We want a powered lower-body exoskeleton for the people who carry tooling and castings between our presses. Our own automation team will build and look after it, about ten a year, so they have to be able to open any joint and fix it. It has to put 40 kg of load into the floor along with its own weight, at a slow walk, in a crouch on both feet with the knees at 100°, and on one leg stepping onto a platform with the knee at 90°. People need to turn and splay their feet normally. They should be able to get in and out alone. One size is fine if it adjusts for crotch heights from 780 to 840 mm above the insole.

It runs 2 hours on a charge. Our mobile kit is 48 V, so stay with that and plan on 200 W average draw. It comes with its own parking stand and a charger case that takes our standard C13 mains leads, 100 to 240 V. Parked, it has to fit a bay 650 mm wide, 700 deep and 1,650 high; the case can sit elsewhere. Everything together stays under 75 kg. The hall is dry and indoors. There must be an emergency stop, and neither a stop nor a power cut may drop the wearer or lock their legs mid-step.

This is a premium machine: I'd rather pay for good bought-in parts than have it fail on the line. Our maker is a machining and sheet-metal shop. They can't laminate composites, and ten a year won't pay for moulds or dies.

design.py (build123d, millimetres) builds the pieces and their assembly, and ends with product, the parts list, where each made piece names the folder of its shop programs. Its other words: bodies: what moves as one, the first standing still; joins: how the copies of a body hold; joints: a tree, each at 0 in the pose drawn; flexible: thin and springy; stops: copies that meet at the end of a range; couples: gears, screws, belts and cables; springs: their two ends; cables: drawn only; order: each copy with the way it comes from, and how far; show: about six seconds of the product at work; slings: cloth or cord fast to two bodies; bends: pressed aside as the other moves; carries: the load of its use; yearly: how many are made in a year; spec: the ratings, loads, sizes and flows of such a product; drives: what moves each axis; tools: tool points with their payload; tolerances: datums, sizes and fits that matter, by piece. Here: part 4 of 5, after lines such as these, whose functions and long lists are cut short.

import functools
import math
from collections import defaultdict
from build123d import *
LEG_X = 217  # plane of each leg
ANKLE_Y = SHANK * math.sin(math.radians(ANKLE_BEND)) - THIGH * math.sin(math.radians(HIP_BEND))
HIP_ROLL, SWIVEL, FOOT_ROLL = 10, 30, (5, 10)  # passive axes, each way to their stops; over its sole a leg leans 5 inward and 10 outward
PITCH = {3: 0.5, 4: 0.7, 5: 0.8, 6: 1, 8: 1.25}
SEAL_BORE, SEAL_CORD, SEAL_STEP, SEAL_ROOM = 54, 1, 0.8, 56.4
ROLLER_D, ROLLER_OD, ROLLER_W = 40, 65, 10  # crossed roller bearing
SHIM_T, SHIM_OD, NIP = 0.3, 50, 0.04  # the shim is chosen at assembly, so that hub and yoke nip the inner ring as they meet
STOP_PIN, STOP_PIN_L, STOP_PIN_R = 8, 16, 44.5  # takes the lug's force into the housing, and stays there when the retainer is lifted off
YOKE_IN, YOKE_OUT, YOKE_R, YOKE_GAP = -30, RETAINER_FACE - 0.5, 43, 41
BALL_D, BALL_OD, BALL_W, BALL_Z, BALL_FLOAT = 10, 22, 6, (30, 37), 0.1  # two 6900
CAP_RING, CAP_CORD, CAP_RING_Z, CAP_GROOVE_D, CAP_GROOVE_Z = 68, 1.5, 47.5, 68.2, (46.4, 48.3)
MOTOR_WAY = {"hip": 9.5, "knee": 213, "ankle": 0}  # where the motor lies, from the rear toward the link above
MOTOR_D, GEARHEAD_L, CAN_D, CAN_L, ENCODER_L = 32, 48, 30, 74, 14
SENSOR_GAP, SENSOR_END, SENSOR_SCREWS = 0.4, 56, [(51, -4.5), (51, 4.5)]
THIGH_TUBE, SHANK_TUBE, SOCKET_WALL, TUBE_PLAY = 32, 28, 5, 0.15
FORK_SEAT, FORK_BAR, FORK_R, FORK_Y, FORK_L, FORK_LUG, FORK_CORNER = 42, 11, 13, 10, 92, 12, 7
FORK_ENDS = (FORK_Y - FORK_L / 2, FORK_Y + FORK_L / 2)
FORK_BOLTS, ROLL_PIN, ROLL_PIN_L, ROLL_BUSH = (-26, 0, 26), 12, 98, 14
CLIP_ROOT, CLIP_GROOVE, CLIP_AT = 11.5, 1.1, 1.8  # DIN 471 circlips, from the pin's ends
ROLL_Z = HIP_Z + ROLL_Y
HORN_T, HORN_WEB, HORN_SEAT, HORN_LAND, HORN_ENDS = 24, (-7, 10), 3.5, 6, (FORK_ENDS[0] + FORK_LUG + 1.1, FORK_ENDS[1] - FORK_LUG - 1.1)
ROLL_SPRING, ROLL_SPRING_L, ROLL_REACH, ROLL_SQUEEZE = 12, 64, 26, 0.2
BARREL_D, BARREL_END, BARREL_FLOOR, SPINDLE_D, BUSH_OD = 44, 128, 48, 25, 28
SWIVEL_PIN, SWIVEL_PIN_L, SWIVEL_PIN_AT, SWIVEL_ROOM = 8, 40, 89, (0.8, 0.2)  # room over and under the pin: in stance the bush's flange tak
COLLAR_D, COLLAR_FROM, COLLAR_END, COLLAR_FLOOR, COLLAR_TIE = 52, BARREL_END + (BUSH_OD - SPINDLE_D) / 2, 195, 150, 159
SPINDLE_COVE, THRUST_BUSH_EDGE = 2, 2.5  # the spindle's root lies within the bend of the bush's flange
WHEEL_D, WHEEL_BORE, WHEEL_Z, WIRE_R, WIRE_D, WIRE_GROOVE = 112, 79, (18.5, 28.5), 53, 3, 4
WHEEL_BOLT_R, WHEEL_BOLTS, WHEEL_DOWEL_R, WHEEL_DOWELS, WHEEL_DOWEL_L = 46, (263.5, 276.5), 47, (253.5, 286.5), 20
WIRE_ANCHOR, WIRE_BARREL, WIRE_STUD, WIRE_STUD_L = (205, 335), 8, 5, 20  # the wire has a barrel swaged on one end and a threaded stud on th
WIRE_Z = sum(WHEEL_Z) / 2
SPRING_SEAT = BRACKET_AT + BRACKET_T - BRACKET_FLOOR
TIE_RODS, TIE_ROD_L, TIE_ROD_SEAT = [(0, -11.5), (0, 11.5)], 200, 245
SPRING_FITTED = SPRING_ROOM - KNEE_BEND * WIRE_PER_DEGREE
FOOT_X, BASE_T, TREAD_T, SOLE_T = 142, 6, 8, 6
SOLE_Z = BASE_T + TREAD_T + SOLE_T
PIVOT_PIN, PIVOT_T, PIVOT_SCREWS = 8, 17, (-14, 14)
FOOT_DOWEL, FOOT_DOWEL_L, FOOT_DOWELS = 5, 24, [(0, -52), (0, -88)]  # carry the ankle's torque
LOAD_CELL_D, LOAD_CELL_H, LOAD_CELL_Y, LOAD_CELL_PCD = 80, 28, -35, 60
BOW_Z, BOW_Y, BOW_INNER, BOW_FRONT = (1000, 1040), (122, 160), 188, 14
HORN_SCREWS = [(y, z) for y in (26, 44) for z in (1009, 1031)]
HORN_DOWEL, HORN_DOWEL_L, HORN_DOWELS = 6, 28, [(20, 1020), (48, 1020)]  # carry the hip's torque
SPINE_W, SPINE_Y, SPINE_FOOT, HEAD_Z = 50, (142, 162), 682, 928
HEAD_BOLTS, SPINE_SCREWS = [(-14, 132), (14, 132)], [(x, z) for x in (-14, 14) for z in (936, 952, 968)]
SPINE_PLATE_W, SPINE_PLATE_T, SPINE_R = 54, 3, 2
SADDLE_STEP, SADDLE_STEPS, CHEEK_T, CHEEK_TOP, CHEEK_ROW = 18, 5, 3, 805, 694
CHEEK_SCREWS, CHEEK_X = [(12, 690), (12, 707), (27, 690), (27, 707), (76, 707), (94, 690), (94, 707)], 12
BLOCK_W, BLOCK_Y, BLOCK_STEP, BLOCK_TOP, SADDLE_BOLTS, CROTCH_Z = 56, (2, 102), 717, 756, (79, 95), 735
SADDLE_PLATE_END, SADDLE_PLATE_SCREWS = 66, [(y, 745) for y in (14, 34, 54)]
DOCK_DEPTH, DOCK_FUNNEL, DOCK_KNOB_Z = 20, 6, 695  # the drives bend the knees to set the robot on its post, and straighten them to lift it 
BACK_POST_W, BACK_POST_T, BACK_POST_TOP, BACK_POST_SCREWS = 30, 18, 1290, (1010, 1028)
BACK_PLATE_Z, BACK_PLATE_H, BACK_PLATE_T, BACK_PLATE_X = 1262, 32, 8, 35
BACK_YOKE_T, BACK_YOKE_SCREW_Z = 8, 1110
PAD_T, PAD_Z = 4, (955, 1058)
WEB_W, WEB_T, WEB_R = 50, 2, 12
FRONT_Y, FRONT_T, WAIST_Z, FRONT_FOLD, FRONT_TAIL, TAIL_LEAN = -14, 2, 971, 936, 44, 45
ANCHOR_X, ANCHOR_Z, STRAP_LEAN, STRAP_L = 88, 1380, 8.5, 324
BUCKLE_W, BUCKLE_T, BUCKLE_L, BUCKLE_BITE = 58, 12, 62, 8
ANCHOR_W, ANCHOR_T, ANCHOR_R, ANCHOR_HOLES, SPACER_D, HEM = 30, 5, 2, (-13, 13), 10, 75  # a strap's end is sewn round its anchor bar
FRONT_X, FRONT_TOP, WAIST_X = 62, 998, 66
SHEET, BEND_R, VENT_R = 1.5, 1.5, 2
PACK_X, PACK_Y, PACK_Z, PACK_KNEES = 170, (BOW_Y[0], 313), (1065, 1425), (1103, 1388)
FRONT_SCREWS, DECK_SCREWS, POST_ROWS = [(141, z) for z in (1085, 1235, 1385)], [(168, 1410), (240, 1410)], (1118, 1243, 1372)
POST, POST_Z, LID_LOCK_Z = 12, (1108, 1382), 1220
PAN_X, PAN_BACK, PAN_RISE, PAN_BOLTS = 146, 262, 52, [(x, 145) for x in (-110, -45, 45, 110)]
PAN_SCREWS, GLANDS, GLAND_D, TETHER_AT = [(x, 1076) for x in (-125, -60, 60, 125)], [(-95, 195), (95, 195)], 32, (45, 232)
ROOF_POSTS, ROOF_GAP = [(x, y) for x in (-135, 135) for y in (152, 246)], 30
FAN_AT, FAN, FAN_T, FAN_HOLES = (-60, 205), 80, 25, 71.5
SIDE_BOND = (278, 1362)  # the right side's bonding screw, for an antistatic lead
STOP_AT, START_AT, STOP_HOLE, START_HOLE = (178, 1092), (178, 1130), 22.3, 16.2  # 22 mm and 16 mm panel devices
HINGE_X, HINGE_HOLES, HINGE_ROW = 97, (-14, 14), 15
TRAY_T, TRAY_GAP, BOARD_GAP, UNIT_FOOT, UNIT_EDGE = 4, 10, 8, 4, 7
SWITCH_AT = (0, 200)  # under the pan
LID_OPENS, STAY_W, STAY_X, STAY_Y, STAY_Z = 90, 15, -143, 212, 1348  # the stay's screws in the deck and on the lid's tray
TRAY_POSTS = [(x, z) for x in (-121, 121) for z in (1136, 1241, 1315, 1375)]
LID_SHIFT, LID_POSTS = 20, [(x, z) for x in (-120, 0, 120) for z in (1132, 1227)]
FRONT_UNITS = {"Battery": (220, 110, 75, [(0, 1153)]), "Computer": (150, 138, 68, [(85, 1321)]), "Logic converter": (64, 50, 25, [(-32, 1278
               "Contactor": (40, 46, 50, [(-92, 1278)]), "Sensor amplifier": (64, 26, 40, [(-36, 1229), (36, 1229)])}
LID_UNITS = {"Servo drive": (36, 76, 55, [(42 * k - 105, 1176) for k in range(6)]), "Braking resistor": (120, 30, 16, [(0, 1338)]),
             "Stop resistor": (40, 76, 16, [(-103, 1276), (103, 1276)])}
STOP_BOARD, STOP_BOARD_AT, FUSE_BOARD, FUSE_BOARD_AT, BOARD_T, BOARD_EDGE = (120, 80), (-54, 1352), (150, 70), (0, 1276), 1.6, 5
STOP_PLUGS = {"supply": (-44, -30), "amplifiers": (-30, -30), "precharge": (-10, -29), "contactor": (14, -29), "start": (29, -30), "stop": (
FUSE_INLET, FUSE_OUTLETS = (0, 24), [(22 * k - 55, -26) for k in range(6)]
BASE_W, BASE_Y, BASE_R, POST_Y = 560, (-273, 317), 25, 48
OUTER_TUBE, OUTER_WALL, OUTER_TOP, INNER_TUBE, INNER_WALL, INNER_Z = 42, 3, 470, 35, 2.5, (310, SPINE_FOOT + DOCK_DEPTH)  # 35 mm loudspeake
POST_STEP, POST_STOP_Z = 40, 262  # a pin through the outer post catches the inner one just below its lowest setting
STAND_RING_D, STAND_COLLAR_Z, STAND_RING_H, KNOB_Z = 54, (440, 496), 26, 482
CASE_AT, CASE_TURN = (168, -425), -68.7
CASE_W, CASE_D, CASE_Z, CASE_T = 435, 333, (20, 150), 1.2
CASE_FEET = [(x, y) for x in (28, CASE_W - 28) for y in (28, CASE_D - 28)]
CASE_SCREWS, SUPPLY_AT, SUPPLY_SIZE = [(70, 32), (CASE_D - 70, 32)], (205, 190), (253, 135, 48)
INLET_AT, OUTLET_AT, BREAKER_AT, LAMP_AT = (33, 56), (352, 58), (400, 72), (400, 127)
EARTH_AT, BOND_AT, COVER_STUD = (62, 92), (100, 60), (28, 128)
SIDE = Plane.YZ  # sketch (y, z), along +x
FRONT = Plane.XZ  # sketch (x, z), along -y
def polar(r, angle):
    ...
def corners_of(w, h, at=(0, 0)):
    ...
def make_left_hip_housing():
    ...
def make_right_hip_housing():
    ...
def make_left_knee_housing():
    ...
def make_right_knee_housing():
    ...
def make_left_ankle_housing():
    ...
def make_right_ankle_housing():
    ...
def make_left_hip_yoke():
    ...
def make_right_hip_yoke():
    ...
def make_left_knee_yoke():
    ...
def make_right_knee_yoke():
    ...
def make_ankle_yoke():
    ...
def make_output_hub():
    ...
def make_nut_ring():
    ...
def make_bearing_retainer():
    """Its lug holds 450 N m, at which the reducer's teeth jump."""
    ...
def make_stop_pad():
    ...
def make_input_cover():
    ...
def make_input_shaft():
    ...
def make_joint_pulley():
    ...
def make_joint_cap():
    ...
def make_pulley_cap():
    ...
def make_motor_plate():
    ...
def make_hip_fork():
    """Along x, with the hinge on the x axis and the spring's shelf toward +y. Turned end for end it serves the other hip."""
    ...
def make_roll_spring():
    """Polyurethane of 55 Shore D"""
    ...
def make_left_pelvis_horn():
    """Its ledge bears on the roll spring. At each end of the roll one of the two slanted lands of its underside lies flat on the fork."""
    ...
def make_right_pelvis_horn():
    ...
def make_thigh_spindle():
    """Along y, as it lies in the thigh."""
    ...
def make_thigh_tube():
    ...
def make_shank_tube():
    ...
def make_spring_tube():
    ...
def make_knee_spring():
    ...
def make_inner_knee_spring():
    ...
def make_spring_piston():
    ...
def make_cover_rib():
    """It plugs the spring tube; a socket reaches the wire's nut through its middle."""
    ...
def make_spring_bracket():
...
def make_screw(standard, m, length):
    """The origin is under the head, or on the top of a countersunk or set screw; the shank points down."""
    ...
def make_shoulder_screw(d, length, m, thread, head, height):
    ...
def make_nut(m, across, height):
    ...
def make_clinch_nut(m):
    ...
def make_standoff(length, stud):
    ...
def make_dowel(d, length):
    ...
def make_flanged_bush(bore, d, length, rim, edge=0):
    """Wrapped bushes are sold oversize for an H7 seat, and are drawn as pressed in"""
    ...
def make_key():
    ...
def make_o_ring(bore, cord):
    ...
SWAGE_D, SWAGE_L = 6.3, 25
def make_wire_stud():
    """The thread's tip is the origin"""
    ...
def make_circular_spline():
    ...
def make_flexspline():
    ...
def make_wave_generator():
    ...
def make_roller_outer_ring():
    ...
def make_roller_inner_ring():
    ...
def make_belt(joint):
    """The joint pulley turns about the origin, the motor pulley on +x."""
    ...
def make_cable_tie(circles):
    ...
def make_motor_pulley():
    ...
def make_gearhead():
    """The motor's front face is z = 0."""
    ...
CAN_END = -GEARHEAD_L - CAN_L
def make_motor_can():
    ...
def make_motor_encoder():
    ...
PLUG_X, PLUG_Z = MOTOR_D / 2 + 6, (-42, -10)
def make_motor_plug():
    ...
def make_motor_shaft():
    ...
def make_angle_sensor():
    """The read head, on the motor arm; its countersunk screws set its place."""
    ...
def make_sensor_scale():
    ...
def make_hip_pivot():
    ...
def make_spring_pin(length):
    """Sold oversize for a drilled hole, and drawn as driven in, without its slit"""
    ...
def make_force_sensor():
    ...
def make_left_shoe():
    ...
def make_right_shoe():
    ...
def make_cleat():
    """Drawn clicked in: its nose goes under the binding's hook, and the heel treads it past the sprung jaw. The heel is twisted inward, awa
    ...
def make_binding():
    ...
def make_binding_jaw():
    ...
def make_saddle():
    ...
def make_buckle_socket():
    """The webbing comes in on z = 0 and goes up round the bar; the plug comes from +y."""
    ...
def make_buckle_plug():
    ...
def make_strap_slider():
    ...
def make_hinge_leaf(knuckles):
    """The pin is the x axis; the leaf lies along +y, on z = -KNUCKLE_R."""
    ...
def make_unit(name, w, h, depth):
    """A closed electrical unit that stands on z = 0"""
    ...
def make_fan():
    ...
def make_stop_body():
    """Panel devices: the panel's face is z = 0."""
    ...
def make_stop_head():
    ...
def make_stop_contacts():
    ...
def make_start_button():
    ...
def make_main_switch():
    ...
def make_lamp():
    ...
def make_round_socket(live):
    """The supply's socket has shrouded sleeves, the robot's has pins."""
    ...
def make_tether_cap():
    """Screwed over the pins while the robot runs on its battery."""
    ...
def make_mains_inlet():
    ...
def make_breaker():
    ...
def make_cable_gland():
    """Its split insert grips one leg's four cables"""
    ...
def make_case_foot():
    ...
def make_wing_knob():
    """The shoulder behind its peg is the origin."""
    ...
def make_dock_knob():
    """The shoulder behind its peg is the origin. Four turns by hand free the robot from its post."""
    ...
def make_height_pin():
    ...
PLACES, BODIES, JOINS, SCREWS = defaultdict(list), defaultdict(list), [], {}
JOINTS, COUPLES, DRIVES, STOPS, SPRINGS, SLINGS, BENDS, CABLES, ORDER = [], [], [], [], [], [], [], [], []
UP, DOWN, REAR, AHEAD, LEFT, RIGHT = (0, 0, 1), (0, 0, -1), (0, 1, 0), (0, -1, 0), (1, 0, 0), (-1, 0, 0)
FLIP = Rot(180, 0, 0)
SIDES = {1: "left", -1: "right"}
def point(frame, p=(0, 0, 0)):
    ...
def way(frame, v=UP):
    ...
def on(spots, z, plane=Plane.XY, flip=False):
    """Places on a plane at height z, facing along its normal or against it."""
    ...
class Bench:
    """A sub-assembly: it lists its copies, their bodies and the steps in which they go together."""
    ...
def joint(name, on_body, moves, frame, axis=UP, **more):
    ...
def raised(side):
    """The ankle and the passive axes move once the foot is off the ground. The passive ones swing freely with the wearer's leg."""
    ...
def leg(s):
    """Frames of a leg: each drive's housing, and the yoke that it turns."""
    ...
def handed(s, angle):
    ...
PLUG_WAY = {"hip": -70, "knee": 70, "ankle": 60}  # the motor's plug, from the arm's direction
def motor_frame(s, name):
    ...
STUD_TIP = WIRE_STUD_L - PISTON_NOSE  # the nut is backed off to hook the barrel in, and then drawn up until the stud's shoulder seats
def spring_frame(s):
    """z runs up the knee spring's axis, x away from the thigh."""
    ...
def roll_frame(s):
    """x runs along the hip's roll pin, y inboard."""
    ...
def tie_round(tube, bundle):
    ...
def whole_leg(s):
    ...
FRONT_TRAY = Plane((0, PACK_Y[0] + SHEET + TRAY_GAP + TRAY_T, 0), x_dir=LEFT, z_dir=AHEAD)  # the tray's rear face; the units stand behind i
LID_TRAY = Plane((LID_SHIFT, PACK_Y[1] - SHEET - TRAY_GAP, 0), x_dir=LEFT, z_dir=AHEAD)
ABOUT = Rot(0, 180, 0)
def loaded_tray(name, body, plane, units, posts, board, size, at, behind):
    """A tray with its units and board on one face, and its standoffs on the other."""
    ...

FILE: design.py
def backpack(main):
    z = BOW_Z[1]
    p = Bench("pack pan")
    pan = p.put("Pack pan")
    p.nuts(3, on(PAN_SCREWS, -PACK_Y[0] - 2 * SHEET, FRONT, True), pan)
    p.nuts(3, on([(x, KNUCKLE_ON_PAN - HINGE_ROW) for x in HINGE_SPOTS], SHEET, PAN_REAR), pan)
    p.nuts(3, on(corners_of(SOCKET_HOLES, SOCKET_HOLES, TETHER_AT), z + SHEET), pan)
    p.put("Tether socket", Pos(*TETHER_AT, z) * FLIP, DOWN, 30)
    p.screws("ISO7380", 3, 8, on(corners_of(SOCKET_HOLES, SOCKET_HOLES, TETHER_AT), z - 2.5, flip=True))
    p.put("Tether cap", Pos(*TETHER_AT, z) * FLIP, DOWN, 15)
    p.put("Main switch", Pos(*SWITCH_AT, z) * FLIP, DOWN, 45)
    p.put("Panel nut", Pos(*SWITCH_AT, z + SHEET) * FLIP, UP, 45)
    p.each("Cable gland", on(GLANDS, z, flip=True), 15)
    p.each("Gland nut", on(GLANDS, z + SHEET), 15)
    main.take(p, UP, 60)
    main.screws("ISO7380", 6, 12, on(PAN_BOLTS, z + SHEET))

    f = Bench("pack front")
    front = f.put("Pack front")
    f.put("Back yoke", FRONT.location * Pos(0, 0, -PACK_Y[0] - SHEET - BACK_YOKE_T), REAR, 20)
    f.put("Back plate", FRONT.location * Pos(0, BACK_PLATE_Z, -PACK_Y[0]), AHEAD, 20)
    f.screws("ISO7380", 5, 16, on(BACK_PLATE_SCREWS, BACK_PLATE_T - PACK_Y[0], FRONT))
    for s in SIDES:
        f.nuts(3, on(FRONT_SCREWS, s * (PACK_IN - SHEET), SIDE, s > 0), front)
    f.take(loaded_tray("Front tray", "frame", FRONT_TRAY, FRONT_UNITS, TRAY_POSTS, "Stop board", STOP_BOARD, STOP_BOARD_AT, True), REAR, 60)
    f.screws("ISO7380", 3, 6, on(TRAY_POSTS, -PACK_Y[0], FRONT))
    main.take(f, UP, 80)
    main.screws("ISO7380", 3, 6, on(PAN_SCREWS, -PACK_Y[0], FRONT))

    d = Bench("pack deck")
    deck = d.put("Pack deck")
    for s in SIDES:
        d.nuts(3, on(DECK_SCREWS, s * (PACK_IN - SHEET), SIDE, s > 0), deck)
    d.nuts(3, on(DECK_TAB_SCREWS, -PACK_Y[0] - 2 * SHEET, FRONT, True), deck)
    d.nuts(3, on([(STAY_X, STAY_Y)], PACK_Z[1]), deck)
    d.put("Fan", Pos(*FAN_AT, PACK_Z[1] - SHEET), DOWN, 30)
    d.screws("ISO7380", 4, 35, on(corners_of(FAN_HOLES, FAN_HOLES, FAN_AT), PACK_Z[1]))
    d.each("Fan nut", on(corners_of(FAN_HOLES, FAN_HOLES, FAN_AT), PACK_Z[1] - SHEET - FAN_T, flip=True), 15)
    d.each("Roof standoff", on(ROOF_POSTS, PACK_Z[1]), 10)
    d.screws("ISO7380", 3, 6, on(ROOF_POSTS, PACK_Z[1] - SHEET, flip=True))
    stay = d.put("Lid stay", Pos(STAY_X, 0, 0), DOWN, 20)
    d.each("End washer", on([(STAY_X, STAY_Y)], PACK_Z[1] - SHEET - WEB_T, flip=True), 10)
    d.screws("ISO7380", 3, 6, on([(STAY_X, STAY_Y)], PACK_Z[1] - SHEET - WEB_T - 1, flip=True))
    main.take(d, UP, 280)
    main.screws("ISO7380", 3, 6, on(DECK_TAB_SCREWS, -PACK_Y[0], FRONT))

    k = Bench("pack lid", "lid")
    lid = k.put("Pack lid")
    row = [(x, KNUCKLE_Z + HINGE_ROW) for x in HINGE_SPOTS]
    k.nuts(3, on(row, SHEET - PACK_Y[1], FRONT), lid)
    k.take(loaded_tray("Drive tray", "lid", LID_TRAY, LID_UNITS, LID_POSTS, "Fuse board", FUSE_BOARD, FUSE_BOARD_AT, False), AHEAD, 80)
    k.screws("ISO7380", 3, 6, on(LID_SCREWS, -PACK_Y[1], FRONT, True))
    main.take(k, REAR, 100)
    main.each("End washer", on([(STAY_X, STAY_Z)], WEB_T - TRAY_FACE, FRONT), 10, "lid")
    main.screws("ISO7380", 3, 8, on([(STAY_X, STAY_Z)], WEB_T + 1 - TRAY_FACE, FRONT), "lid")
    for s in SIDES:
        upper = Plane((s * HINGE_X, PACK_Y[1] + KNUCKLE_R, KNUCKLE_Z), x_dir=RIGHT, z_dir=REAR).location
        leaves = [main.copy("Hinge lid leaf", upper, "lid"), main.copy("Hinge pan leaf", PAN_REAR.location * Pos(s * HINGE_X, KNUCKLE_ON_PAN, -KNUCKLE_R) * FLIP)]
        main.step(leaves, REAR, 30)
    main.screws("ISO7380", 3, 6, on(row, -PACK_Y[1] - 1.5, FRONT, True), "lid")
    main.screws("ISO7380", 3, 6, on([(x, KNUCKLE_ON_PAN - HINGE_ROW) for x in HINGE_SPOTS], -1.5, PAN_REAR, True))

    for s, side in SIDES.items():
        w = Bench(f"{side} pack side")
        wall = w.put(f"{side.title()} pack side", SIDE.location * Pos(0, 0, PACK_IN if s > 0 else -PACK_X))
        w.put("Corner post", Pos(s * POST_AT[0], POST_AT[1], 0), (-s, 0, 0), 20)
        w.screws("ISO7380", 3, 8, on([(POST_AT[1], z) for z in POST_ROWS], s * PACK_X, SIDE, s < 0))
        if s < 0:
            w.nuts(3, on([SIDE_BOND], -PACK_IN, SIDE), wall)
            w.screws("ISO7380", 3, 6, on([SIDE_BOND], -PACK_X, SIDE, True))
            stop, start = on([STOP_AT, START_AT], -PACK_X, SIDE, True)
            w.step([w.copy("Stop button", stop), w.copy("Stop button head", stop)], RIGHT, 30)
            w.put("Stop button nut", stop * Pos(0, 0, -SHEET), LEFT, 30)
            w.put("Stop button contacts", stop, LEFT, 20)
            w.put("Start button", start, RIGHT, 40)
            w.put("Panel nut", start * Pos(0, 0, -SHEET), LEFT, 40)
        main.take(w, (s, 0, 0), 70)
        main.screws("ISO7380", 3, 6, on(FRONT_SCREWS + DECK_SCREWS, s * PACK_X, SIDE, s < 0))
    main.put("Pack roof", Location(), UP, 40)
    main.screws("ISO7380", 3, 6, on(ROOF_POSTS, ROOF_TOP))
    lock, undone = on([(-POST_AT[0], LID_LOCK_Z)], -PACK_Y[1], FRONT, True), 360 * (8 - SHEET) / PITCH[3]
    main.screws("ISO7380", 3, 8, lock, "lid screw")
    joint("lid screw", "frame", "lid screw", lock[0], type="screw", pitch=PITCH[3], range=[0, undone], comes_out=True)
    joint("lid", "frame", "lid", Pos(0, PACK_Y[1] + KNUCKLE_R, KNUCKLE_Z), RIGHT, range=[0, LID_OPENS], after={"lid screw": undone}, holds_by=leaves)
    SLINGS.append([stay, "frame", "lid"])
    main.put("Back post", Location(), AHEAD, 30)
    main.screws("ISO7380", 6, 30, on([(0, z) for z in BACK_POST_SCREWS], -BACK_POST_Y, FRONT), black=True)
    main.screws("ISO7380", 5, 25, on([(0, BACK_YOKE_SCREW_Z)], -BACK_POST_Y - 2, FRONT), black=True)
    main.screws("ISO7380", 5, 16, on([(0, BACK_PLATE_Z)], -BACK_POST_Y, FRONT), black=True)


def harness(main, bow):
    h = Bench("harness")
    front = h.put("Harness front")
    anchors = [(on([(0, CROTCH_Z)], WEB_T - BLOCK_Y[0], FRONT)[0], LEFT), (on([(0, WAIST_Z)], PAD_T + WEB_T - BOW_Y[0], FRONT)[0] * Rot(0, 0, 90), AHEAD)]

    def buckle(at):
        socket_half, plug_half = h.copy("Buckle socket", at), h.copy("Buckle plug", at)
        h.step([socket_half, plug_half], along=front)
        JOINS.append([socket_half, front, "sew"])  # the tab is sewn shut round the socket's bar
        return plug_half

    # Each strap is looped round its plug's bar, which locks it under pull and lets it be drawn tight
    crotch = h.put("Crotch strap", Location(), join=(buckle(CROTCH_BUCKLE), "tie"), in_place="threaded")
    h.put("Strap slider", CROTCH_BUCKLE * Pos(0, BUCKLE_L + 14, 0), join=(crotch, "sew"), along=crotch)
    ends = [buckle(Plane((s * WAIST_X, FRONT_Y, WAIST_Z), x_dir=(0, 0, -s), z_dir=AHEAD).location) for s in SIDES]
    waist = h.put("Waist strap", Pos(0, 0, WAIST_Z), in_place="threaded")
    JOINS.extend([waist, end, "tie"] for end in ends)
    main.each("Waist spacer", on(WAIST_SCREWS, -BOW_Y[0], FRONT), 10)
    main.each("Strap spacer", on(SHOULDER_SCREWS, -PACK_Y[0], FRONT) + on(CROTCH_SCREWS, -BLOCK_Y[0], FRONT), 10)
    for s in SIDES:
        h.put("Strap slider", Plane((s * (WAIST_X + BUCKLE_L + 13), FRONT_Y, WAIST_Z), x_dir=DOWN, z_dir=REAR).location, join=(waist, "sew"), along=waist)
        over = Rot(0, 0, 0) if s > 0 else ABOUT
        main.put("Hip pad", Pos(0, 0, sum(PAD_Z) / 2) * over, (-s, -2, 0), 40, join=(bow, "glue"))
        hang = Location((s * ANCHOR_X, 0, ANCHOR_Z), (0, s * STRAP_LEAN, 0))
        plug = buckle(hang * Pos(0, FRONT_Y, BUCKLE_BITE - STRAP_L - BUCKLE_L) * Rot(90, 0, 0) * ABOUT)
        a, b = (Vector(0, *p) for p in SHOULDER_PATH[2:4])
        strap = h.put("Shoulder strap", hang, join=(plug, "tie"), in_place="threaded")
        h.put("Strap slider", hang * Plane(a + (b - a) * 0.65, x_dir=LEFT, z_dir=Vector(LEFT).cross(a - b)).location, join=(strap, "sew"), along=strap)  # the spare end is sewn round its bar
        anchors.append((hang * on([(0, 0)], WEB_T - PACK_Y[0], FRONT)[0], way(hang, (s, 0, 0))))
    main.take(h, AHEAD, 300)
    for at, source in anchors:
        main.put("Strap anchor", at, source, 55)
    for spots, y, length in ((SHOULDER_SCREWS, PACK_Y[0], 16), (CROTCH_SCREWS, BLOCK_Y[0], 16), (WAIST_SCREWS, BOW_Y[0] - PAD_T, 25)):
        main.screws("ISO7380", 5, length, on(spots, WEB_T + ANCHOR_T - y, FRONT), black=True)


CASE = Location((*CASE_AT, 0), (0, 0, CASE_TURN))


def supply():
    b = Bench("supply", frame=CASE)
    box = b.put("Supply tray")
    floor, outlet = CASE_Z[0] + CASE_T, corners_of(SOCKET_HOLES, SOCKET_HOLES, OUTLET_AT)
    b.nuts(5, on(CASE_FEET, floor), box)
    b.nuts(3, on(INLET_HOLES + outlet, -CASE_T, FRONT, True), box)
    b.nuts(3, on(CASE_SCREWS, 2 * CASE_T, SIDE), box)
    b.nuts(3, on(CASE_SCREWS, CASE_W - 2 * CASE_T, SIDE, True), box)
    b.put("Mains supply", Pos(*SUPPLY_AT, floor), UP, 150)
    b.screws("ISO7380", 4, 6, on(SUPPLY_HOLES, CASE_Z[0], flip=True))
    b.screws("ISO7380", 4, 10, on([EARTH_AT, BOND_AT], CASE_Z[0], flip=True))
    b.each("Earth tag", on([EARTH_AT, BOND_AT], floor), 15)
    b.each("Earth tag", on([BOND_AT], floor + 0.8), 15)
    b.each("Earth nut", on([EARTH_AT], floor + 0.8) + on([BOND_AT], floor + 1.6), 15)
    for spot in CASE_FEET:
        b.put("Case foot", Pos(*spot, CASE_Z[0]), DOWN, 20)
    b.screws("ISO7380", 5, 10, on(CASE_FEET, CASE_Z[0] - 6, flip=True))
    inlet_at, outlet_at, breaker_at, lamp_at = on([INLET_AT, OUTLET_AT, BREAKER_AT, LAMP_AT], 0, FRONT)
    b.put("Mains inlet", inlet_at, AHEAD, 60)
    b.put("Supply socket", outlet_at, AHEAD, 30)
    b.screws("ISO7380", 3, 8, on(INLET_HOLES + outlet, 2.5, FRONT))
    b.put("Breaker", breaker_at, REAR, 30)
    b.screws("ISO7380", 3, 6, on(BREAKER_HOLES, 0, FRONT))
    b.put("Mains lamp", lamp_at, AHEAD, 40)
    b.put("Panel nut", lamp_at * Pos(0, 0, -CASE_T), REAR, 40)
    c = Bench("supply cover", frame=CASE)
    cover = c.put("Supply cover")
    c.put("Earth stud", on([COVER_STUD], 0, SIDE)[0], RIGHT, 15, join=(cover, "press"))
    c.each("Earth tag", on([COVER_STUD], CASE_T, SIDE), 15)
    c.each("Earth nut", on([COVER_STUD], CASE_T + 0.8, SIDE), 15)
    b.take(c, UP, 150)
    b.screws("ISO7380", 3, 6, on(CASE_SCREWS, CASE_W, SIDE))
    b.screws("ISO7380", 3, 6, on(CASE_SCREWS, 0, SIDE, True))
    return b

def lay_out():
    main, post = Bench("robot"), Pos(0, POST_Y, 0)
    main.put("Stand plate")
    main.put("Stand foot", post, UP, 20)
    main.screws("ISO7380", 6, 12, on(STAND_BOLTS, 12), black=True)
    outer = main.put("Outer post", post * Pos(0, 0, 12), UP, 70)
    main.put("Post stop pin", on([(POST_Y, POST_STOP_Z)], 0, SIDE)[0], LEFT, 50, join=(outer, "press"))
    main.screws("ISO4026", 6, 6, on([(0, z) for z in FOOT_SET_Z], -POST_Y - OUTER_TUBE / 2 - 6, FRONT, True))
    main.put("Stand collar", post, UP, 40)
    main.screws("ISO4026", 5, 5, on([(POST_Y, COLLAR_SET_Z)], OUTER_TUBE / 2 + 5, SIDE))
    main.put("Inner post", post, UP, 200)
    main.put("Height ring", post * Pos(0, 0, STAND_COLLAR_Z[1]), UP, 240)
    main.put("Height pin", on([(POST_Y, HEIGHT_PIN_Z)], -RING_R, SIDE, True)[0], RIGHT, 70)
    main.put("Clamp knob", on([(0, KNOB_Z)], INNER_TUBE / 2 - POST_Y, FRONT)[0], AHEAD, 25)

    p = Bench("pelvis")
    bow = p.put("Pelvis bow")
    p.put("Spine head", Location(), DOWN, 20)
    p.screws("ISO4762", 8, 45, on(HEAD_BOLTS, BOW_Z[1] - 9))
    p.put("Spine", Location(), REAR, 20)
    p.put("Spine plate", FRONT.location * Pos(0, 0, -SPINE_Y[1] - SPINE_PLATE_T), REAR, 20)
    p.screws("ISO7380", 5, 35, on(SPINE_SCREWS, -SPINE_Y[1] - SPINE_PLATE_T, FRONT, True), black=True)
    seat_bench = Bench("saddle")
    seat_bench.put("Saddle block")
    seat_bench.put("Saddle", Location(), UP, 20)
    seat_bench.screws("ISO4762", 6, 85, on([(0, y) for y in SADDLE_BOLTS], SPINE_FOOT, flip=True))
    for s, side in SIDES.items():
        seat_bench.put(f"{side.title()} saddle cheek", Location(), (s, 0, 0), 40)
        seat_bench.put("Saddle plate", SIDE.location * Pos(0, 0, s * (BLOCK_W + CHEEK_T) / 2 - CHEEK_T / 2), (s, 0, 0), 20)
        seat_bench.screws("ISO7380", 5, 12, on(CHEEK_SCREWS + SADDLE_PLATE_SCREWS, s * (BLOCK_W / 2 + CHEEK_T), SIDE, s < 0), black=True)
    p.take(seat_bench, DOWN, 180)
    p.screws("ISO7380", 5, 12, on(CHEEK_HOLES, -CHEEK_BACK, FRONT, True), black=True)
    horns = {}
    for s, side in SIDES.items():
        horns[s] = p.put(f"{side.title()} pelvis horn", Pos(s * LEG_X, 0, 0), (s, 0, 0), 30)
        p.screws("ISO7380", 6, 25, on(HORN_SCREWS, s * (LEG_X + HORN_SEAT), SIDE, s < 0), black=True)
        for dowel in p.each("Horn dowel", on(HORN_DOWELS, s * (LEG_X + HORN_WEB[1] - HORN_DOWEL_L), SIDE, s < 0), 35, join=(bow, "press")):
            JOINS.append([dowel, horns[s], "press"])
        for y, rear in zip(HORN_ENDS, (False, True)):
            p.each("Hip bush", on([(s * LEG_X, ROLL_Z)], -y, FRONT, rear), 20, join=(horns[s], "press"))
    main.take(p, UP, 60)
    main.put("Dock knob", on([(0, DOCK_KNOB_Z)], INNER_TUBE / 2 - POST_Y, FRONT)[0], AHEAD, 40)
    backpack(main)
    for s, side in SIDES.items():
        whole, fork = whole_leg(s)
        main.take(whole, (s, 0, 0), 300)
        pivot = on([(s * LEG_X, ROLL_Z)], (ROLL_PIN_L - sum(FORK_ENDS)) / 2, FRONT, True)[0]
        main.put("Hip pivot", pivot, REAR, 120, f"{side} hip")
        for z in (CLIP_AT + CLIP_GROOVE / 2, ROLL_PIN_L - CLIP_AT - CLIP_GROOVE / 2):
            main.put("Hip circlip", pivot * Pos(0, 0, z), body=f"{side} hip", in_place="opened")
        block = roll_frame(s) * Pos(0, ROLL_REACH - ROLL_SPRING / 2, ROLL_SPRING / 2 - FORK_R)
        BENDS.append([main.put("Roll spring", block, AHEAD, 85, f"{side} hip", (fork, "glue")), horns[s]])  # slid in with the leg swung a little outward
        joint(f"{side} hip roll", "frame", f"{side} hip", Pos(s * LEG_X, 0, ROLL_Z), REAR, range=[-HIP_ROLL, HIP_ROLL], after=raised(side))
        STOPS.extend({"joint": f"{side} hip roll", "at": a, "between": [horns[s], fork]} for a in (-HIP_ROLL, HIP_ROLL))
    harness(main, bow)
    main.take(supply(), UP, 200)
    ORDER.extend(main.steps)


lay_out()


# ======================================================================== cables
HYBRID, SIGNAL = 8, 5  # motor phases with both encoders' cores; force sensor
# the way of each drive's motor cable to its gland, with slack for the lid to open
LID_LOOPS = [[(-124, 292, 1091), (-147, 257, 1077), (-121, 203, 1077)], [(-83, 286, 1097), (-122, 253, 1093), (-115, 204, 1084)],
             [(-4, 283, 1087), (-23, 272, 1066), (-85, 222, 1079)], [(13, 283, 1085), (24, 266, 1065), (83, 218, 1075)],
             [(111, 284, 1091), (144, 239, 1091), (120, 195, 1083)], [(140, 286, 1093), (157, 247, 1079), (121, 201, 1074)]]
BLACK_LEAD, RED_LEAD, GREY_LEAD = "black rubber", "#b3261e rubber", "grey rubber"


def station(body, frame, p, heading=None):
    return body, Vector(point(frame, p)), heading and Vector(way(frame, heading))


def fixed(p, heading=None, frame=Location()):
    return station("frame", frame, p, heading)


def on_lid(p, heading=None):
    return station("lid", Location(), p, heading)


def steered(stations):
    """Where a station has no heading, the cable runs on smoothly between its neighbours."""
    spots = [p for _, p, _ in stations]
    runs = [(b - a).normalized() for a, b in zip(spots, spots[1:])]
    return [(body, p, heading or (before + after).normalized()) for (body, p, heading), before, after in zip(stations, runs[:1] + runs, runs + runs[-1:])]


def cable(d, finish, *stations):
    CABLES.append({"d": d, "finish": finish, "through": [[body, [round(v, 2) for v in p], [round(v, 3) for v in heading]] for body, p, heading in steered(stations)]})


def strand(trunk, across, offset, s):
    """One cable's place in a bundle, carried along the trunk without twist."""
    result = []
    for body, p, heading in trunk:
        across = (across - heading * across.dot(heading)).normalized()
        result.append((body, p + across * offset[0] + heading.cross(across) * (s * offset[1]), heading))
    return result


def bundle_tie(place, r, finish):
    """A thin tie round a bundle that hangs free; its head is not drawn"""
    body, p, heading = place
    cable(2, finish, *(station(body, Plane(p, z_dir=heading).location, (*polar(r + 1, a), 0), (*polar(1, a + 90), 0)) for a in range(0, 361, 60)))


def unit_face(name, k=0, dx=0, dz=0, depth=None):
    """A point on a unit in the backpack: on its top face, unless a depth is given."""
    plane, out, base, (_, _, height, spots) = (FRONT_TRAY, -1, 0, FRONT_UNITS[name]) if name in FRONT_UNITS else (LID_TRAY, 1, TRAY_T, LID_UNITS[name])
    return point(plane.location, (spots[k][0] + dx, spots[k][1] + dz, base + out * (height if depth is None else depth)))


def stop_plug(name):
    x, y = STOP_PLUGS[name]
    return point(FRONT_TRAY.location, (STOP_BOARD_AT[0] - x, STOP_BOARD_AT[1] + y, -BOARD_GAP - BOARD_T))


def fuse_plug(x, y):
    return point(LID_TRAY.location, (FUSE_BOARD_AT[0] + x, FUSE_BOARD_AT[1] + y, TRAY_T + BOARD_GAP + BOARD_T))


def leg_cables(s):
    side, frames = SIDES[s], leg(s)
    owners = {"hip": ("hip", "thigh top"), "knee": ("thigh", "shank"), "ankle": ("shank", "foot")}

    def at(name, turning, p, heading=None, body=None):
        """p is rearward, up the link and outward from that joint, on its housing or on its yoke."""
        hand = lambda v: v and (s * v[0], v[1], v[2])
        return station(f"{side} {body or owners[name][turning]}", frames[name][turning], hand(p), hand(heading))

    def plug(name, p, heading):
        frame = frames[name][0] * motor_frame(s, name) * Rot(0, 0, s * PLUG_WAY[name])
        return station(f"{side} {owners[name][0]}", frame, (p[0], s * p[1], p[2]), heading and (heading[0], s * heading[1], heading[2]))

    gx, gy = s * GLANDS[1][0], GLANDS[1][1]
    trunk = steered([fixed((gx, gy, BOW_Z[1] + 3), DOWN), fixed((gx, gy, BOW_Z[1] - 55), DOWN), at("hip", 0, (180, -12, -108)), at("hip", 0, (130, -38, -74)), at("hip", 0, (62, -4, -58), (-3, 1, 0)),
                     at("hip", 1, (-4, -66, -50), (-0.1, -1, 0.1)), at("hip", 1, (0, -COLLAR_TIE, -38), (0, -1, 0.05), "thigh"), at("knee", 0, (0, 88.5, -31), (0, -1, 0))])
    hip, knee, ankle, force = (strand(trunk, Vector(s, 0, 0), offset, s) for offset in ((7.1, 0), (0, 4.1), (0, -4.1), (-5.4, 0)))
    shank = steered([at("knee", 0, (0, 56, -38), (0, -2, -1)), at("knee", 1, (0, -54, -45), (0, -2, 1)), at("knee", 1, (0, -88.5, -27), (0, -6, 1)), at("knee", 1, (8, -195, -31)), at("ankle", 0, (0, 78.5, -27), (1, -4, -0.3))])
    rear = Vector(way(frames["knee"][0], (s, 0, 0)))
    for place, r, finish in ((trunk[1], 11.2, "black plastic"), (trunk[3], 8.2, "white plastic"), (shank[3], 6.7, "black plastic")):
        bundle_tie(place, r, finish)

    def from_drive(k):
        k = k if s > 0 else 5 - k
        return on_lid(unit_face("Servo drive", k, -11, -38, 10), DOWN), *map(fixed, LID_LOOPS[k])

    cable(HYBRID, BLACK_LEAD, *from_drive(5), *hip[:2], at("hip", 0, (196, 10, -102)), at("hip", 0, (176, -14, -68)), plug("hip", (24, 0, PLUG_Z[0]), (-0.5, 0, 1)))
    cable(HYBRID, BLACK_LEAD, *from_drive(4), *knee, at("knee", 0, (-18, 42, -46)), at("knee", 0, (-38, -26, -50)), at("knee", 0, (-52, -72, -24)), plug("knee", (PLUG_X, 7, -26), (0, -1, 0)))
    cable(HYBRID, BLACK_LEAD, *from_drive(3), *ankle, *strand(shank, rear, (2.6, 0), s), at("ankle", 0, (34, 50, -30)), at("ankle", 0, (80, 41, -16)), plug("ankle", (PLUG_X, 7, -26), (0, -1, 0)))
    sensor = Pos(s * FOOT_X, ANKLE_Y + LOAD_CELL_Y, SOLE_Z + 12)
    cable(SIGNAL, BLACK_LEAD, fixed(unit_face("Sensor amplifier", s > 0, dx=24 * s, dz=9), REAR), fixed((s * 72, 222, 1200)), fixed((s * 80, 222, 1110)), *force, *strand(shank, rear, (-4.1, 0), s),
          at("ankle", 0, (26, 42, -38)), at("ankle", 0, (66, 6, -22)), at("ankle", 0, (92, -44, -24)), at("ankle", 1, (56, -84, -20)), station(f"{side} sole", sensor, (s * 52, 62, 16)),
          station(f"{side} sole", sensor, (*polar(LOAD_CELL_D / 2, 90 - 45 * s), 0), (-s, -1, 0)))
    for name, (owner, _) in owners.items():
        arm, y = frames[name][0] * handed(s, MOTOR_WAY[name]), math.copysign(1, PLUG_WAY[name])
        on_arm = lambda p, heading=None: station(f"{side} {owner}", arm, (p[0], s * p[1], p[2]), heading)
        cable(3, RED_LEAD, plug(name, (18, -4 * y, PLUG_Z[0]), DOWN), plug(name, (18, 0, -76), DOWN), plug(name, (18.5, 0, CAN_END + 12), None), plug(name, (CAN_D / 2, 0, CAN_END - 6), None))
        cable(3, BLACK_LEAD, on_arm((SENSOR_END, 0, YOKE_IN + 5), LEFT), plug(name, (21, 24 * y, PLUG_Z[0] - 13), None), plug(name, (18, 5 * y, PLUG_Z[0]), (0, -0.3 * y, 1)))

    # The knee's wire, 7 x 19 steel of 5.3 kN, runs from its stud in the piston round the wheel to its barrel; it bears 1.6 kN with the knee fully bent
    g = spring_frame(s)
    round_wheel = lambda turning, a: at("knee", turning, (*polar(WIRE_R, a), WIRE_Z), (*polar(1, a + 90), 0))
    cable(WIRE_D, "steel", station(f"{side} spring", g, (0, 0, SPRING_FITTED - SPRING_SEAT + STUD_TIP - WIRE_STUD_L - SWAGE_L), DOWN), round_wheel(0, 180),
          round_wheel(1, WIRE_ANCHOR[0] - math.degrees(WIRE_BARREL / 2 / WIRE_R)))


def pack_cables():
    plus, minus = (unit_face("Battery", dx=x, dz=47, depth=79) for x in (-11, 11))
    cable(5, RED_LEAD, fixed(plus, UP), fixed((-48, 208, 1246)), fixed(unit_face("Contactor", dx=11, dz=7, depth=54), UP))

    def round_hinge(x, z):
        """Down one side, through a hanging loop, and up the edge of the lid's tray."""
        return fixed((x, 228, 1200), DOWN), fixed((x, 256, z), REAR), on_lid((x, 284, 1150), UP), on_lid((x, 284, 1225), UP)

    cable(5, RED_LEAD, fixed(unit_face("Contactor", dx=-11, dz=11, depth=58), REAR), *round_hinge(-122, 1112), on_lid((-75, 268, 1322), LEFT), on_lid(fuse_plug(FUSE_INLET[0] - 3.6, FUSE_INLET[1]), REAR))
    cable(5, BLACK_LEAD, fixed(minus, UP), fixed((-30, 232, 1256), RIGHT), fixed((-92, 230, 1242)), *round_hinge(-115, 1112), on_lid((-70, 256, 1312), LEFT), on_lid((0, 254, 1310)), on_lid(fuse_plug(FUSE_INLET[0] + 3.6, FUSE_INLET[1]), REAR))
    cable(6, RED_LEAD, fixed((*TETHER_AT, BOW_Z[1] + 16), UP), fixed(unit_face("Battery", dx=30, dz=-55, depth=66), (-1, -2, 3)))
    for k, outlet in enumerate(FUSE_OUTLETS):
        cable(4, RED_LEAD, on_lid(fuse_plug(*outlet), AHEAD), on_lid(unit_face("Servo drive", k, -11, 38, 42), DOWN))
    for k in range(5):  # CAN, the run and torque lines, the chopper's rail and the stop resistors' pairs, from drive to drive
        a, b = unit_face("Servo drive", k, 7, 38, 12), unit_face("Servo drive", k + 1, -7, 38, 12)
        cable(3, GREY_LEAD, on_lid(a, UP), on_lid(((a[0] + b[0]) / 2, a[1], a[2] + 14)), on_lid(b, DOWN))
    cable(3, GREY_LEAD, fixed(unit_face("Computer", dx=52, dz=-65), REAR), *round_hinge(150, 1122)[:3], on_lid((150, 280, 1218), UP), on_lid((143, 268, 1234)), on_lid(unit_face("Servo drive", 5, 11, 38, 42), DOWN))
    cable(4, BLACK_LEAD, on_lid(unit_face("Braking resistor", dx=60, dz=10, depth=7), LEFT), on_lid((122, 274, 1320)), on_lid(unit_face("Servo drive", 5, 0, 38, 26), DOWN))
    for k, edge in ((0, -1), (1, 1)):  # a pair for each of one leg's drives
        cable(4, BLACK_LEAD, on_lid(unit_face("Stop resistor", k, 14 * edge, -38, 8), DOWN), on_lid(unit_face("Servo drive", 5 * k, 12 * edge, 38, 8), DOWN))
    terminal = lambda k: (SWITCH_AT[0] + 7.5 * k, SWITCH_AT[1], BOW_Z[1] + 30)
    cable(3, RED_LEAD, fixed(unit_face("Battery", dx=28, dz=-55, depth=50), DOWN), fixed(terminal(1), RIGHT))
    cable(3, RED_LEAD, fixed(terminal(-1), RIGHT), fixed((-28, 217, 1100), UP), fixed((-28, 217, 1205), UP), fixed(unit_face("Logic converter", dx=2, dz=-21), AHEAD))
    cable(3, BLACK_LEAD, fixed(unit_face("Battery", dx=-22, dz=55, depth=62), UP), fixed(unit_face("Logic converter", dx=14, dz=-21), AHEAD))

    def arch(d, finish, a, b, rise):
        cable(d, finish, fixed(a, REAR), fixed(((a[0] + b[0]) / 2, max(a[1], b[1]) + rise, (a[2] + b[2]) / 2)), fixed(b, AHEAD))

    arch(3, RED_LEAD, unit_face("Logic converter", dx=28, dz=8), stop_plug("supply"), 20)
    arch(3, GREY_LEAD, unit_face("Sensor amplifier", 0, dx=-12, dz=6), stop_plug("amplifiers"), 24)
    arch(3, GREY_LEAD, unit_face("Sensor amplifier", 0, dx=20, dz=-9), unit_face("Sensor amplifier", 1, dx=-20, dz=-9), 16)
    cable(3, GREY_LEAD, fixed(unit_face("Sensor amplifier", 1, dx=6), REAR), fixed(unit_face("Computer", dx=-40, dz=-69, depth=62), UP))
    cable(4, RED_LEAD, fixed(unit_face("Contactor", dx=14, dz=23, depth=36), UP), fixed(stop_plug("contactor"), AHEAD))  # coil and mirror contact
    for k in (-1, 1):  # precharge, across the contactor's terminals
        cable(2, RED_LEAD, fixed(unit_face("Contactor", dx=11 * k, dz=15, depth=54), UP), fixed((-68 + 6 * k, 198 - 3 * k, 1316 - 3 * k)), fixed(Vector(stop_plug("precharge")) + (0, 0, -2.75 * k), AHEAD))
    cable(3, GREY_LEAD, fixed(stop_plug("drives"), REAR), fixed((-112, 200, 1350)), fixed((-124, 222, 1280), DOWN), *round_hinge(-129, 1112)[:3], on_lid((-129, 278, 1215), UP), on_lid((-108, 270, 1236)),
          on_lid(unit_face("Servo drive", 0, -11, 38, 26), DOWN))  # the run line and safe torque off
    cable(4, GREY_LEAD, fixed(stop_plug("computer"), REAR), fixed(unit_face("Computer", dx=-75, dz=50, depth=46), LEFT))
    cable(3, BLACK_LEAD, fixed(stop_plug("fan"), REAR), fixed((FAN_AT[0] - 30, FAN_AT[1] - 28, PACK_Z[1] - SHEET - FAN_T), UP))
    for k, finish in ((1, RED_LEAD), (-1, BLACK_LEAD)):  # a pair to each of the stop button's two contacts, and out and back to the start button
        pin = lambda name: fixed(Vector(stop_plug(name)) + (1.25 * k, 0, 0), AHEAD)
        cable(2.4, finish, fixed((47 - PACK_X, STOP_AT[0] + 5 * k, STOP_AT[1] + 12), LEFT), fixed((-117 - 2.5 * (k < 0), 182 + 2 * k, 1122), UP), fixed((1.2 * k - 134, 200, 1180), UP), fixed((1.2 * k - 134, 200, 1280)),
              fixed((1.2 * k - 112, 184, 1320)), pin("stop"))
        cable(2, finish, fixed((26 - PACK_X, START_AT[0] + 2 * k, START_AT[1]), LEFT), fixed((-124, 192 + k, 1160), UP), fixed((-126, 204 + k, 1285)), fixed((-100, 192 + k, 1332)), pin("start"))


def supply_cables():
    inside = lambda p, heading=None: fixed(p, heading, CASE)
    end, floor = SUPPLY_AT[0] + SUPPLY_SIZE[0] / 2, CASE_Z[0] + CASE_T
    (ix, iz), (bx, bz) = INLET_AT, BREAKER_AT
    cable(6, GREY_LEAD, inside((ix, 45, iz + 6), REAR), inside((ix + 45, 92, 80), LEFT), inside((bx - 55, 96, 96), LEFT), inside((bx - 9, 48, bz + 22), AHEAD))
    cable(6, GREY_LEAD, inside((bx + 9, 48, bz - 22), REAR), inside((bx + 6, 180, 44)), inside((end, 228, 40), RIGHT))
    for k, finish in ((1, "#6b4423 rubber"), (-1, "#2456b0 rubber")):  # live and neutral to the lamp
        cable(2, finish, inside((bx + 9 * k, 48, bz - 12), REAR), inside((bx + 12 * k, 74, 96), UP), inside((LAMP_AT[0] + 3 * k, 26, LAMP_AT[1]), AHEAD))
    cable(3, "#7aa52c rubber", inside((ix - 4, 45, iz - 8), REAR), inside((ix, 76, 34)), inside((EARTH_AT[0] - 4.5, EARTH_AT[1], floor + 1.8), LEFT))
    cable(3, "#7aa52c rubber", inside((BOND_AT[0] + 4.5, BOND_AT[1], floor + 1.8), LEFT), inside((210, 44, 70), UP), inside((70, 56, 128), RIGHT), inside((CASE_T + 1.8, COVER_STUD[0] + 4.5, COVER_STUD[1]), AHEAD))
    cable(3, "#7aa52c rubber", inside((BOND_AT[0], BOND_AT[1] + 4.5, floor + 2.6), REAR), inside((180, 104, 30), LEFT), inside((end + 10, 112, 30)), inside((end + 26, 180, 30), REAR), inside((end, 210, 32), RIGHT))
    cable(6, RED_LEAD, inside((end, 150, 40), LEFT), inside((end + 28, 118, 42), AHEAD), inside((OUTLET_AT[0] + 4, 60, 54)), inside((OUTLET_AT[0], 16, OUTLET_AT[1]), AHEAD))


for hand in SIDES:
    leg_cables(hand)
pack_cables()
supply_cables()


def copies(name, shape):
    return [shape.moved(at) for at in PLACES[name]]


def screws(name):
    return copies(name, make_screw(*SCREWS[name]))


if __name__ == "__main__":
    assembly = Compound(children=[
        *copies("Left hip housing", make_left_hip_housing()),  # Left hip housing
        *copies("Right hip housing", make_right_hip_housing()),  # Right hip housing
        *copies("Left knee housing", make_left_knee_housing()),  # Left knee housing
        *copies("Right knee housing", make_right_knee_housing()),  # Right knee housing
        *copies("Left ankle housing", make_left_ankle_housing()),  # Left ankle housing
        *copies("Right ankle housing", make_right_ankle_housing()),  # Right ankle housing
        *copies("Input cover", make_input_cover()),  # Input cover
        *copies("Joint pulley", make_joint_pulley()),  # Joint pulley
        *copies("Motor plate", make_motor_plate()),  # Motor plate
        *copies("Bearing retainer", make_bearing_retainer()),  # Bearing retainer
        *copies("Thigh tube", make_thigh_tube()),  # Thigh tube
        *copies("Shank tube", make_shank_tube()),  # Shank tube
        *copies("Spring tube", make_spring_tube()),  # Spring tube
        *copies("Spring bracket", make_spring_bracket()),  # Spring bracket
        *copies("Cover rib", make_cover_rib()),  # Cover rib
        *copies("Knee wheel", make_knee_wheel()),  # Knee wheel
        *copies("Foot upright", make_foot_upright()),  # Foot upright
        *copies("Sole plate", make_sole_plate()),  # Sole plate
        *copies("Shoe plate", make_shoe_plate()),  # Shoe plate
        *copies("Arch guard", make_arch_guard()),  # Arch guard
        *copies("Heel block", make_heel_block()),  # Heel block
        *copies("Pivot block", make_pivot_block()),  # Pivot block
        *copies("Back plate", make_back_plate()),  # Back plate
        *copies("Back yoke", make_back_yoke()),  # Back yoke
        *copies("Corner post", make_corner_post()),  # Corner post
        *copies("Front tray", make_front_tray()),  # Front tray
        *copies("Drive tray", make_drive_tray()),  # Drive tray
        *copies("Left hip yoke", make_left_hip_yoke()),  # Left hip yoke
        *copies("Right hip yoke", make_right_hip_yoke()),  # Right hip yoke
        *copies("Left knee yoke", make_left_knee_yoke()),  # Left knee yoke
        *copies("Right knee yoke", make_right_knee_yoke()),  # Right knee yoke
        *copies("Ankle yoke", make_ankle_yoke()),  # Ankle yoke
        *copies("Output hub", make_output_hub()),  # Output hub
        *copies("Hip fork", make_hip_fork()),  # Hip fork
        *copies("Thigh spindle", make_thigh_spindle()),  # Thigh spindle
        *copies("Cross bar", make_cross_bar()),  # Cross bar
        *copies("Input shaft", make_input_shaft()),  # Input shaft
        *copies("Nut ring", make_nut_ring()),  # Nut ring
        *copies("Joint cap", make_joint_cap()),  # Joint cap
        *copies("Pulley cap", make_pulley_cap()),  # Pulley cap
        *copies("Spring piston", make_spring_piston()),  # Spring piston
        *copies("Knee spring", make_knee_spring()),  # Knee spring
        *copies("Inner knee spring", make_inner_knee_spring()),  # Inner knee spring
        *copies("Thigh cover", make_thigh_cover()),  # Thigh cover
        *copies("Tread", make_tread()),  # Tread
        *copies("Heel pad", make_heel_pad()),  # Heel pad
        *copies("Stop pad", make_stop_pad()),  # Stop pad
        *copies("Pelvis bow", make_pelvis_bow()),  # Pelvis bow
        *copies("Left pelvis horn", make_left_pelvis_horn()),  # Left pelvis horn
        *copies("Right pelvis horn", make_right_pelvis_horn()),  # Right pelvis horn
        *copies("Roll spring", make_roll_spring()),  # Roll spring
        *copies("Spine head", make_spine_head()),  # Spine head
        *copies("Spine", make_spine()),  # Spine
        *copies("Spine plate", make_spine_plate()),  # Spine plate
        *copies("Saddle block", make_saddle_block()),  # Saddle block
        *copies("Back post", make_back_post()),  # Back post
        *copies("Stand foot", make_stand_foot()),  # Stand foot
        *copies("Stand collar", make_stand_collar()),  # Stand collar
        *copies("Height ring", make_height_ring()),  # Height ring
        *copies("Left saddle cheek", make_left_saddle_cheek()),  # Left saddle cheek
        *copies("Right saddle cheek", make_right_saddle_cheek()),  # Right saddle cheek
        *copies("Saddle plate", make_saddle_plate()),  # Saddle plate
        *copies("Strap anchor", make_strap_anchor()),  # Strap anchor
        *copies("Hip pad", make_hip_pad()),  # Hip pad
        *copies("Shoulder strap", make_shoulder_strap()),  # Shoulder strap
        *copies("Waist strap", make_waist_strap()),  # Waist strap
        *copies("Crotch strap", make_crotch_strap()),  # Crotch strap
        *copies("Harness front", make_harness_front()),  # Harness front
        *copies("Lid stay", make_lid_stay()),  # Lid stay
        *copies("Pack front", make_pack_front()),  # Pack front
        *copies("Left pack side", make_left_pack_side()),  # Left pack side
        *copies("Right pack side", make_right_pack_side()),  # Right pack side
        *copies("Pack pan", make_pack_pan()),  # Pack pan
        *copies("Pack deck", make_pack_deck()),  # Pack deck
        *copies("Pack roof", make_pack_roof()),  # Pack roof
        *copies("Pack lid", make_pack_lid()),  # Pack lid
        *copies("Stop board", make_stop_board()),  # Stop board
        *copies("Fuse board", make_fuse_board()),  # Fuse board
        *copies("Stand plate", make_stand_plate()),  # Stand plate
        *copies("Outer post", make_outer_post()),  # Outer post
        *copies("Inner post", make_inner_post()),  # Inner post
        *copies("Supply tray", make_supply_tray()),  # Supply tray
        *copies("Supply cover", make_supply_cover()),  # Supply cover
        *copies("Circular spline", make_circular_spline()),  # Circular spline
        *copies("Flexspline", make_flexspline()),  # Flexspline
        *copies("Wave generator", make_wave_generator()),  # Wave generator
        *copies("Output bearing outer ring", make_roller_outer_ring()),  # Output bearing outer ring
        *copies("Output bearing inner ring", make_roller_inner_ring()),  # Output bearing inner ring
        *copies("Input bearing outer ring", ring(14, BALL_OD, 0, BALL_W)),  # Input bearing outer ring
        *copies("Input bearing inner ring", ring(BALL_D, 13.8, 0, BALL_W)),  # Input bearing inner ring
        *copies("Reducer seal", make_o_ring(SEAL_BORE, SEAL_CORD)),  # Reducer seal
        *copies("Cap ring", make_o_ring(CAP_RING, CAP_CORD)),  # Cap ring
        *copies("Bearing shim", ring(ROLLER_D + 0.1, SHIM_OD, 0, SHIM_T)),  # Bearing shim
        *copies("Bearing spacer", ring(BALL_D + 0.1, 13, 0, BALL_Z[1] - BALL_Z[0] - BALL_W)),  # Bearing spacer
        *copies("Key", make_key()),  # Key
        *copies("End washer", ring(3.2, 12, 0, 1)),  # End washer
        *copies("Stop pin", make_dowel(STOP_PIN, STOP_PIN_L)),  # Stop pin
        *copies("Horn dowel", make_dowel(HORN_DOWEL, HORN_DOWEL_L)),  # Horn dowel
        *copies("Foot dowel", make_dowel(FOOT_DOWEL, FOOT_DOWEL_L)),  # Foot dowel
        *copies("Wheel dowel", make_dowel(FOOT_DOWEL, WHEEL_DOWEL_L)),  # Wheel dowel
        *copies("Wire barrel", make_dowel(WIRE_BARREL, WHEEL_Z[1] - WHEEL_Z[0])),  # Wire barrel
        *copies("Wire stud", make_wire_stud()),  # Wire stud
        *copies("Tie screw", make_screw("ISO4762", 6, TIE_ROD_L)),  # Tie screw
        *copies("Wire washer", ring(5.3, 10, 0, 1)),  # Wire washer
        *copies("Wire nut", make_nut(WIRE_STUD, 8, 6.2)),  # Wire nut

        *copies("Collar pin", make_spring_pin(50)),  # Collar pin
        *copies("Thigh pin", make_spring_pin(40)),  # Thigh pin
        *copies("Shank pin", make_spring_pin(36)),  # Shank pin
        *copies("Post stop pin", make_spring_pin(40)),  # Post stop pin
        *copies("Swivel pin", make_dowel(SWIVEL_PIN, SWIVEL_PIN_L)),  # Swivel pin
        *copies("Sensor scale", make_sensor_scale()),  # Sensor scale
        *copies("Angle sensor", make_angle_sensor()),  # Angle sensor
        *copies("Motor gearhead", make_gearhead()),  # Motor gearhead
        *copies("Motor", make_motor_can()),  # Motor
        *copies("Motor encoder", make_motor_encoder()),  # Motor encoder
        *copies("Motor plug", make_motor_plug()),  # Motor plug
        *copies("Motor shaft", make_motor_shaft()),  # Motor shaft
        *copies("Motor pulley", make_motor_pulley()),  # Motor pulley
        *copies("Hip belt", make_belt("hip")),  # Hip belt
        *copies("Knee belt", make_belt("knee")),  # Knee belt
        *copies("Ankle belt", make_belt("ankle")),  # Ankle belt
        *copies("Motor tie", make_cable_tie([(0, 0, CAN_D / 2), (CAN_D / 2 + 3, 0, 3)])),  # Motor tie
        *copies("Collar tie", make_cable_tie([(0, 0, COLLAR_D / 2), (0, -38, 12)])),  # Collar tie
        *copies("Thigh tie", make_cable_tie(tie_round(THIGH_TUBE, 11))),  # Thigh tie
        *copies("Shank tie", make_cable_tie(tie_round(SHANK_TUBE, 9))),  # Shank tie
        *copies("Swivel bush", ring(SPINDLE_D, BUSH_OD, 0, 20)),  # Swivel bush
        *copies("Swivel thrust bush", make_flanged_bush(SPINDLE_D, BUSH_OD, 21.5, 35, THRUST_BUSH_EDGE)),  # Swivel thrust bush
        *copies("Hip bush", make_flanged_bush(ROLL_PIN, ROLL_BUSH, 12, 20)),  # Hip bush
        *copies("Foot bush", make_flanged_bush(PIVOT_PIN, 10, 9.5, 15)),  # Foot bush
        *copies("Hip pivot", make_hip_pivot()),  # Hip pivot
        *copies("Hip circlip", ring(CLIP_ROOT, 16, -0.5, 0.5)),  # Hip circlip
        *copies("Foot pivot", make_shoulder_screw(PIVOT_PIN, 12, 6, 11, 13, 5.5)),  # Foot pivot
        *copies("Force sensor", make_force_sensor()),  # Force sensor
        *copies("Left shoe", make_left_shoe()),  # Left shoe
        *copies("Right shoe", make_right_shoe()),  # Right shoe
        *copies("Cleat", make_cleat()),  # Cleat
        *copies("Binding", make_binding()),  # Binding
        *copies("Binding jaw", make_binding_jaw()),  # Binding jaw
        *copies("Saddle", make_saddle()),  # Saddle
        *copies("Buckle socket", make_buckle_socket()),  # Buckle socket
        *copies("Buckle plug", make_buckle_plug()),  # Buckle plug
        *copies("Strap slider", make_strap_slider()),  # Strap slider
        *copies("Strap spacer", ring(5.3, SPACER_D, 0, WEB_T)),  # Strap spacer
        *copies("Waist spacer", ring(5.3, SPACER_D, 0, PAD_T + WEB_T)),  # Waist spacer
        *copies("Hinge lid leaf", make_hinge_leaf([(-22, -8.2), (8.2, 22)])),  # Hinge lid leaf
        *copies("Hinge pan leaf", make_hinge_leaf([(-8, 8)])),  # Hinge pan leaf
        *copies("Battery", make_unit("Battery", *FRONT_UNITS["Battery"][:3])),  # Battery
        *copies("Computer", make_unit("Computer", *FRONT_UNITS["Computer"][:3])),  # Computer
        *copies("Logic converter", make_unit("Logic converter", *FRONT_UNITS["Logic converter"][:3])),  # Logic converter
        *copies("Contactor", make_unit("Contactor", *FRONT_UNITS["Contactor"][:3])),  # Contactor
        *copies("Sensor amplifier", make_unit("Sensor amplifier", *FRONT_UNITS["Sensor amplifier"][:3])),  # Sensor amplifier
        *copies("Servo drive", make_unit("Servo drive", *LID_UNITS["Servo drive"][:3])),  # Servo drive
        *copies("Braking resistor", make_unit("Braking resistor", *LID_UNITS["Braking resistor"][:3])),  # Braking resistor
        *copies("Stop resistor", make_unit("Stop resistor", *LID_UNITS["Stop resistor"][:3])),  # Stop resistor
        *copies("Mains supply", make_unit("Mains supply", *SUPPLY_SIZE)),  # Mains supply
        *copies("Fan", make_fan()),  # Fan
        *copies("Fan nut", make_nut(4, 7, 5)),  # Fan nut
        *copies("Stop button", make_stop_body()),  # Stop button
        *copies("Stop button head", make_stop_head()),  # Stop button head
        *copies("Stop button nut", ring(22, 29, -6, 0)),  # Stop button nut
        *copies("Stop button contacts", make_stop_contacts()),  # Stop button contacts
        *copies("Start button", make_start_button()),  # Start button
        *copies("Main switch", make_main_switch()),  # Main switch
        *copies("Mains lamp", make_lamp()),  # Mains lamp
        *copies("Panel nut", ring(16, 21, -4, 0)),  # Panel nut
        *copies("Tether socket", make_round_socket(False)),  # Tether socket
        *copies("Tether cap", make_tether_cap()),  # Tether cap
        *copies("Supply socket", make_round_socket(True)),  # Supply socket
        *copies("Mains inlet", make_mains_inlet()),  # Mains inlet
        *copies("Breaker", make_breaker()),  # Breaker
        *copies("Cable gland", make_cable_gland()),  # Cable gland
        *copies("Gland nut", make_nut(GLAND_D, 41, 7)),  # Gland nut
        *copies("Case foot", make_case_foot()),  # Case foot
        *copies("Clamp knob", make_wing_knob()),  # Clamp knob
        *copies("Dock knob", make_dock_knob()),  # Dock knob
        *copies("Height pin", make_height_pin()),  # Height pin
        *copies("Tray standoff", make_standoff(TRAY_GAP, TRAY_T)),  # Tray standoff
        *copies("Board standoff", make_standoff(BOARD_GAP, TRAY_T)),  # Board standoff
        *copies("Roof standoff", make_standoff(ROOF_GAP, 0)),  # Roof standoff
        *copies("Earth tag", ring(4.3, 9, 0, 0.8)),  # Earth tag
        *copies("Earth stud", ring(0, 4, 0, 10)),  # Earth stud
        *copies("Earth nut", make_nut(4, 7, 3.2)),  # Earth nut
        *copies("Clinch nut M3", make_clinch_nut(3)),  # Clinch nut M3
        *copies("Clinch nut M5", make_clinch_nut(5)),  # Clinch nut M5
        *screws("Countersunk screw M3x10 with thread lock"),  # Countersunk screw M3x10 with thread lock
        *screws("Countersunk screw M3x20 with thread lock"),  # Countersunk screw M3x20 with thread lock
        *screws("Countersunk screw M4x20 with thread lock"),  # Countersunk screw M4x20 with thread lock
        *screws("Countersunk screw M5x12 with thread lock"),  # Countersunk screw M5x12 with thread lock
        *screws("Countersunk screw M5x16 with thread lock"),  # Countersunk screw M5x16 with thread lock
        *screws("Set screw M3x8 with thread lock"),  # Set screw M3x8 with thread lock
        *screws("Set screw M4x6 with thread lock"),  # Set screw M4x6 with thread lock
        *screws("Set screw M5x5 with thread lock"),  # Set screw M5x5 with thread lock
        *screws("Set screw M6x6 with thread lock"),  # Set screw M6x6 with thread lock
        *screws("Cap screw M3x10 with thread lock"),  # Cap screw M3x10 with thread lock
        *screws("Cap screw M3x20 with thread lock"),  # Cap screw M3x20 with thread lock
        *screws("Cap screw M5x16 with thread lock"),  # Cap screw M5x16 with thread lock
        *screws("Cap screw M5x20 with thread lock"),  # Cap screw M5x20 with thread lock
        *screws("Cap screw M5x30 with thread lock"),  # Cap screw M5x30 with thread lock
        *screws("Cap screw M6x14 with thread lock"),  # Cap screw M6x14 with thread lock
        *screws("Cap screw M6x85"),  # Cap screw M6x85
        *screws("Cap screw M8x45"),  # Cap screw M8x45
        *screws("Button screw M3x6 with thread lock"),  # Button screw M3x6 with thread lock
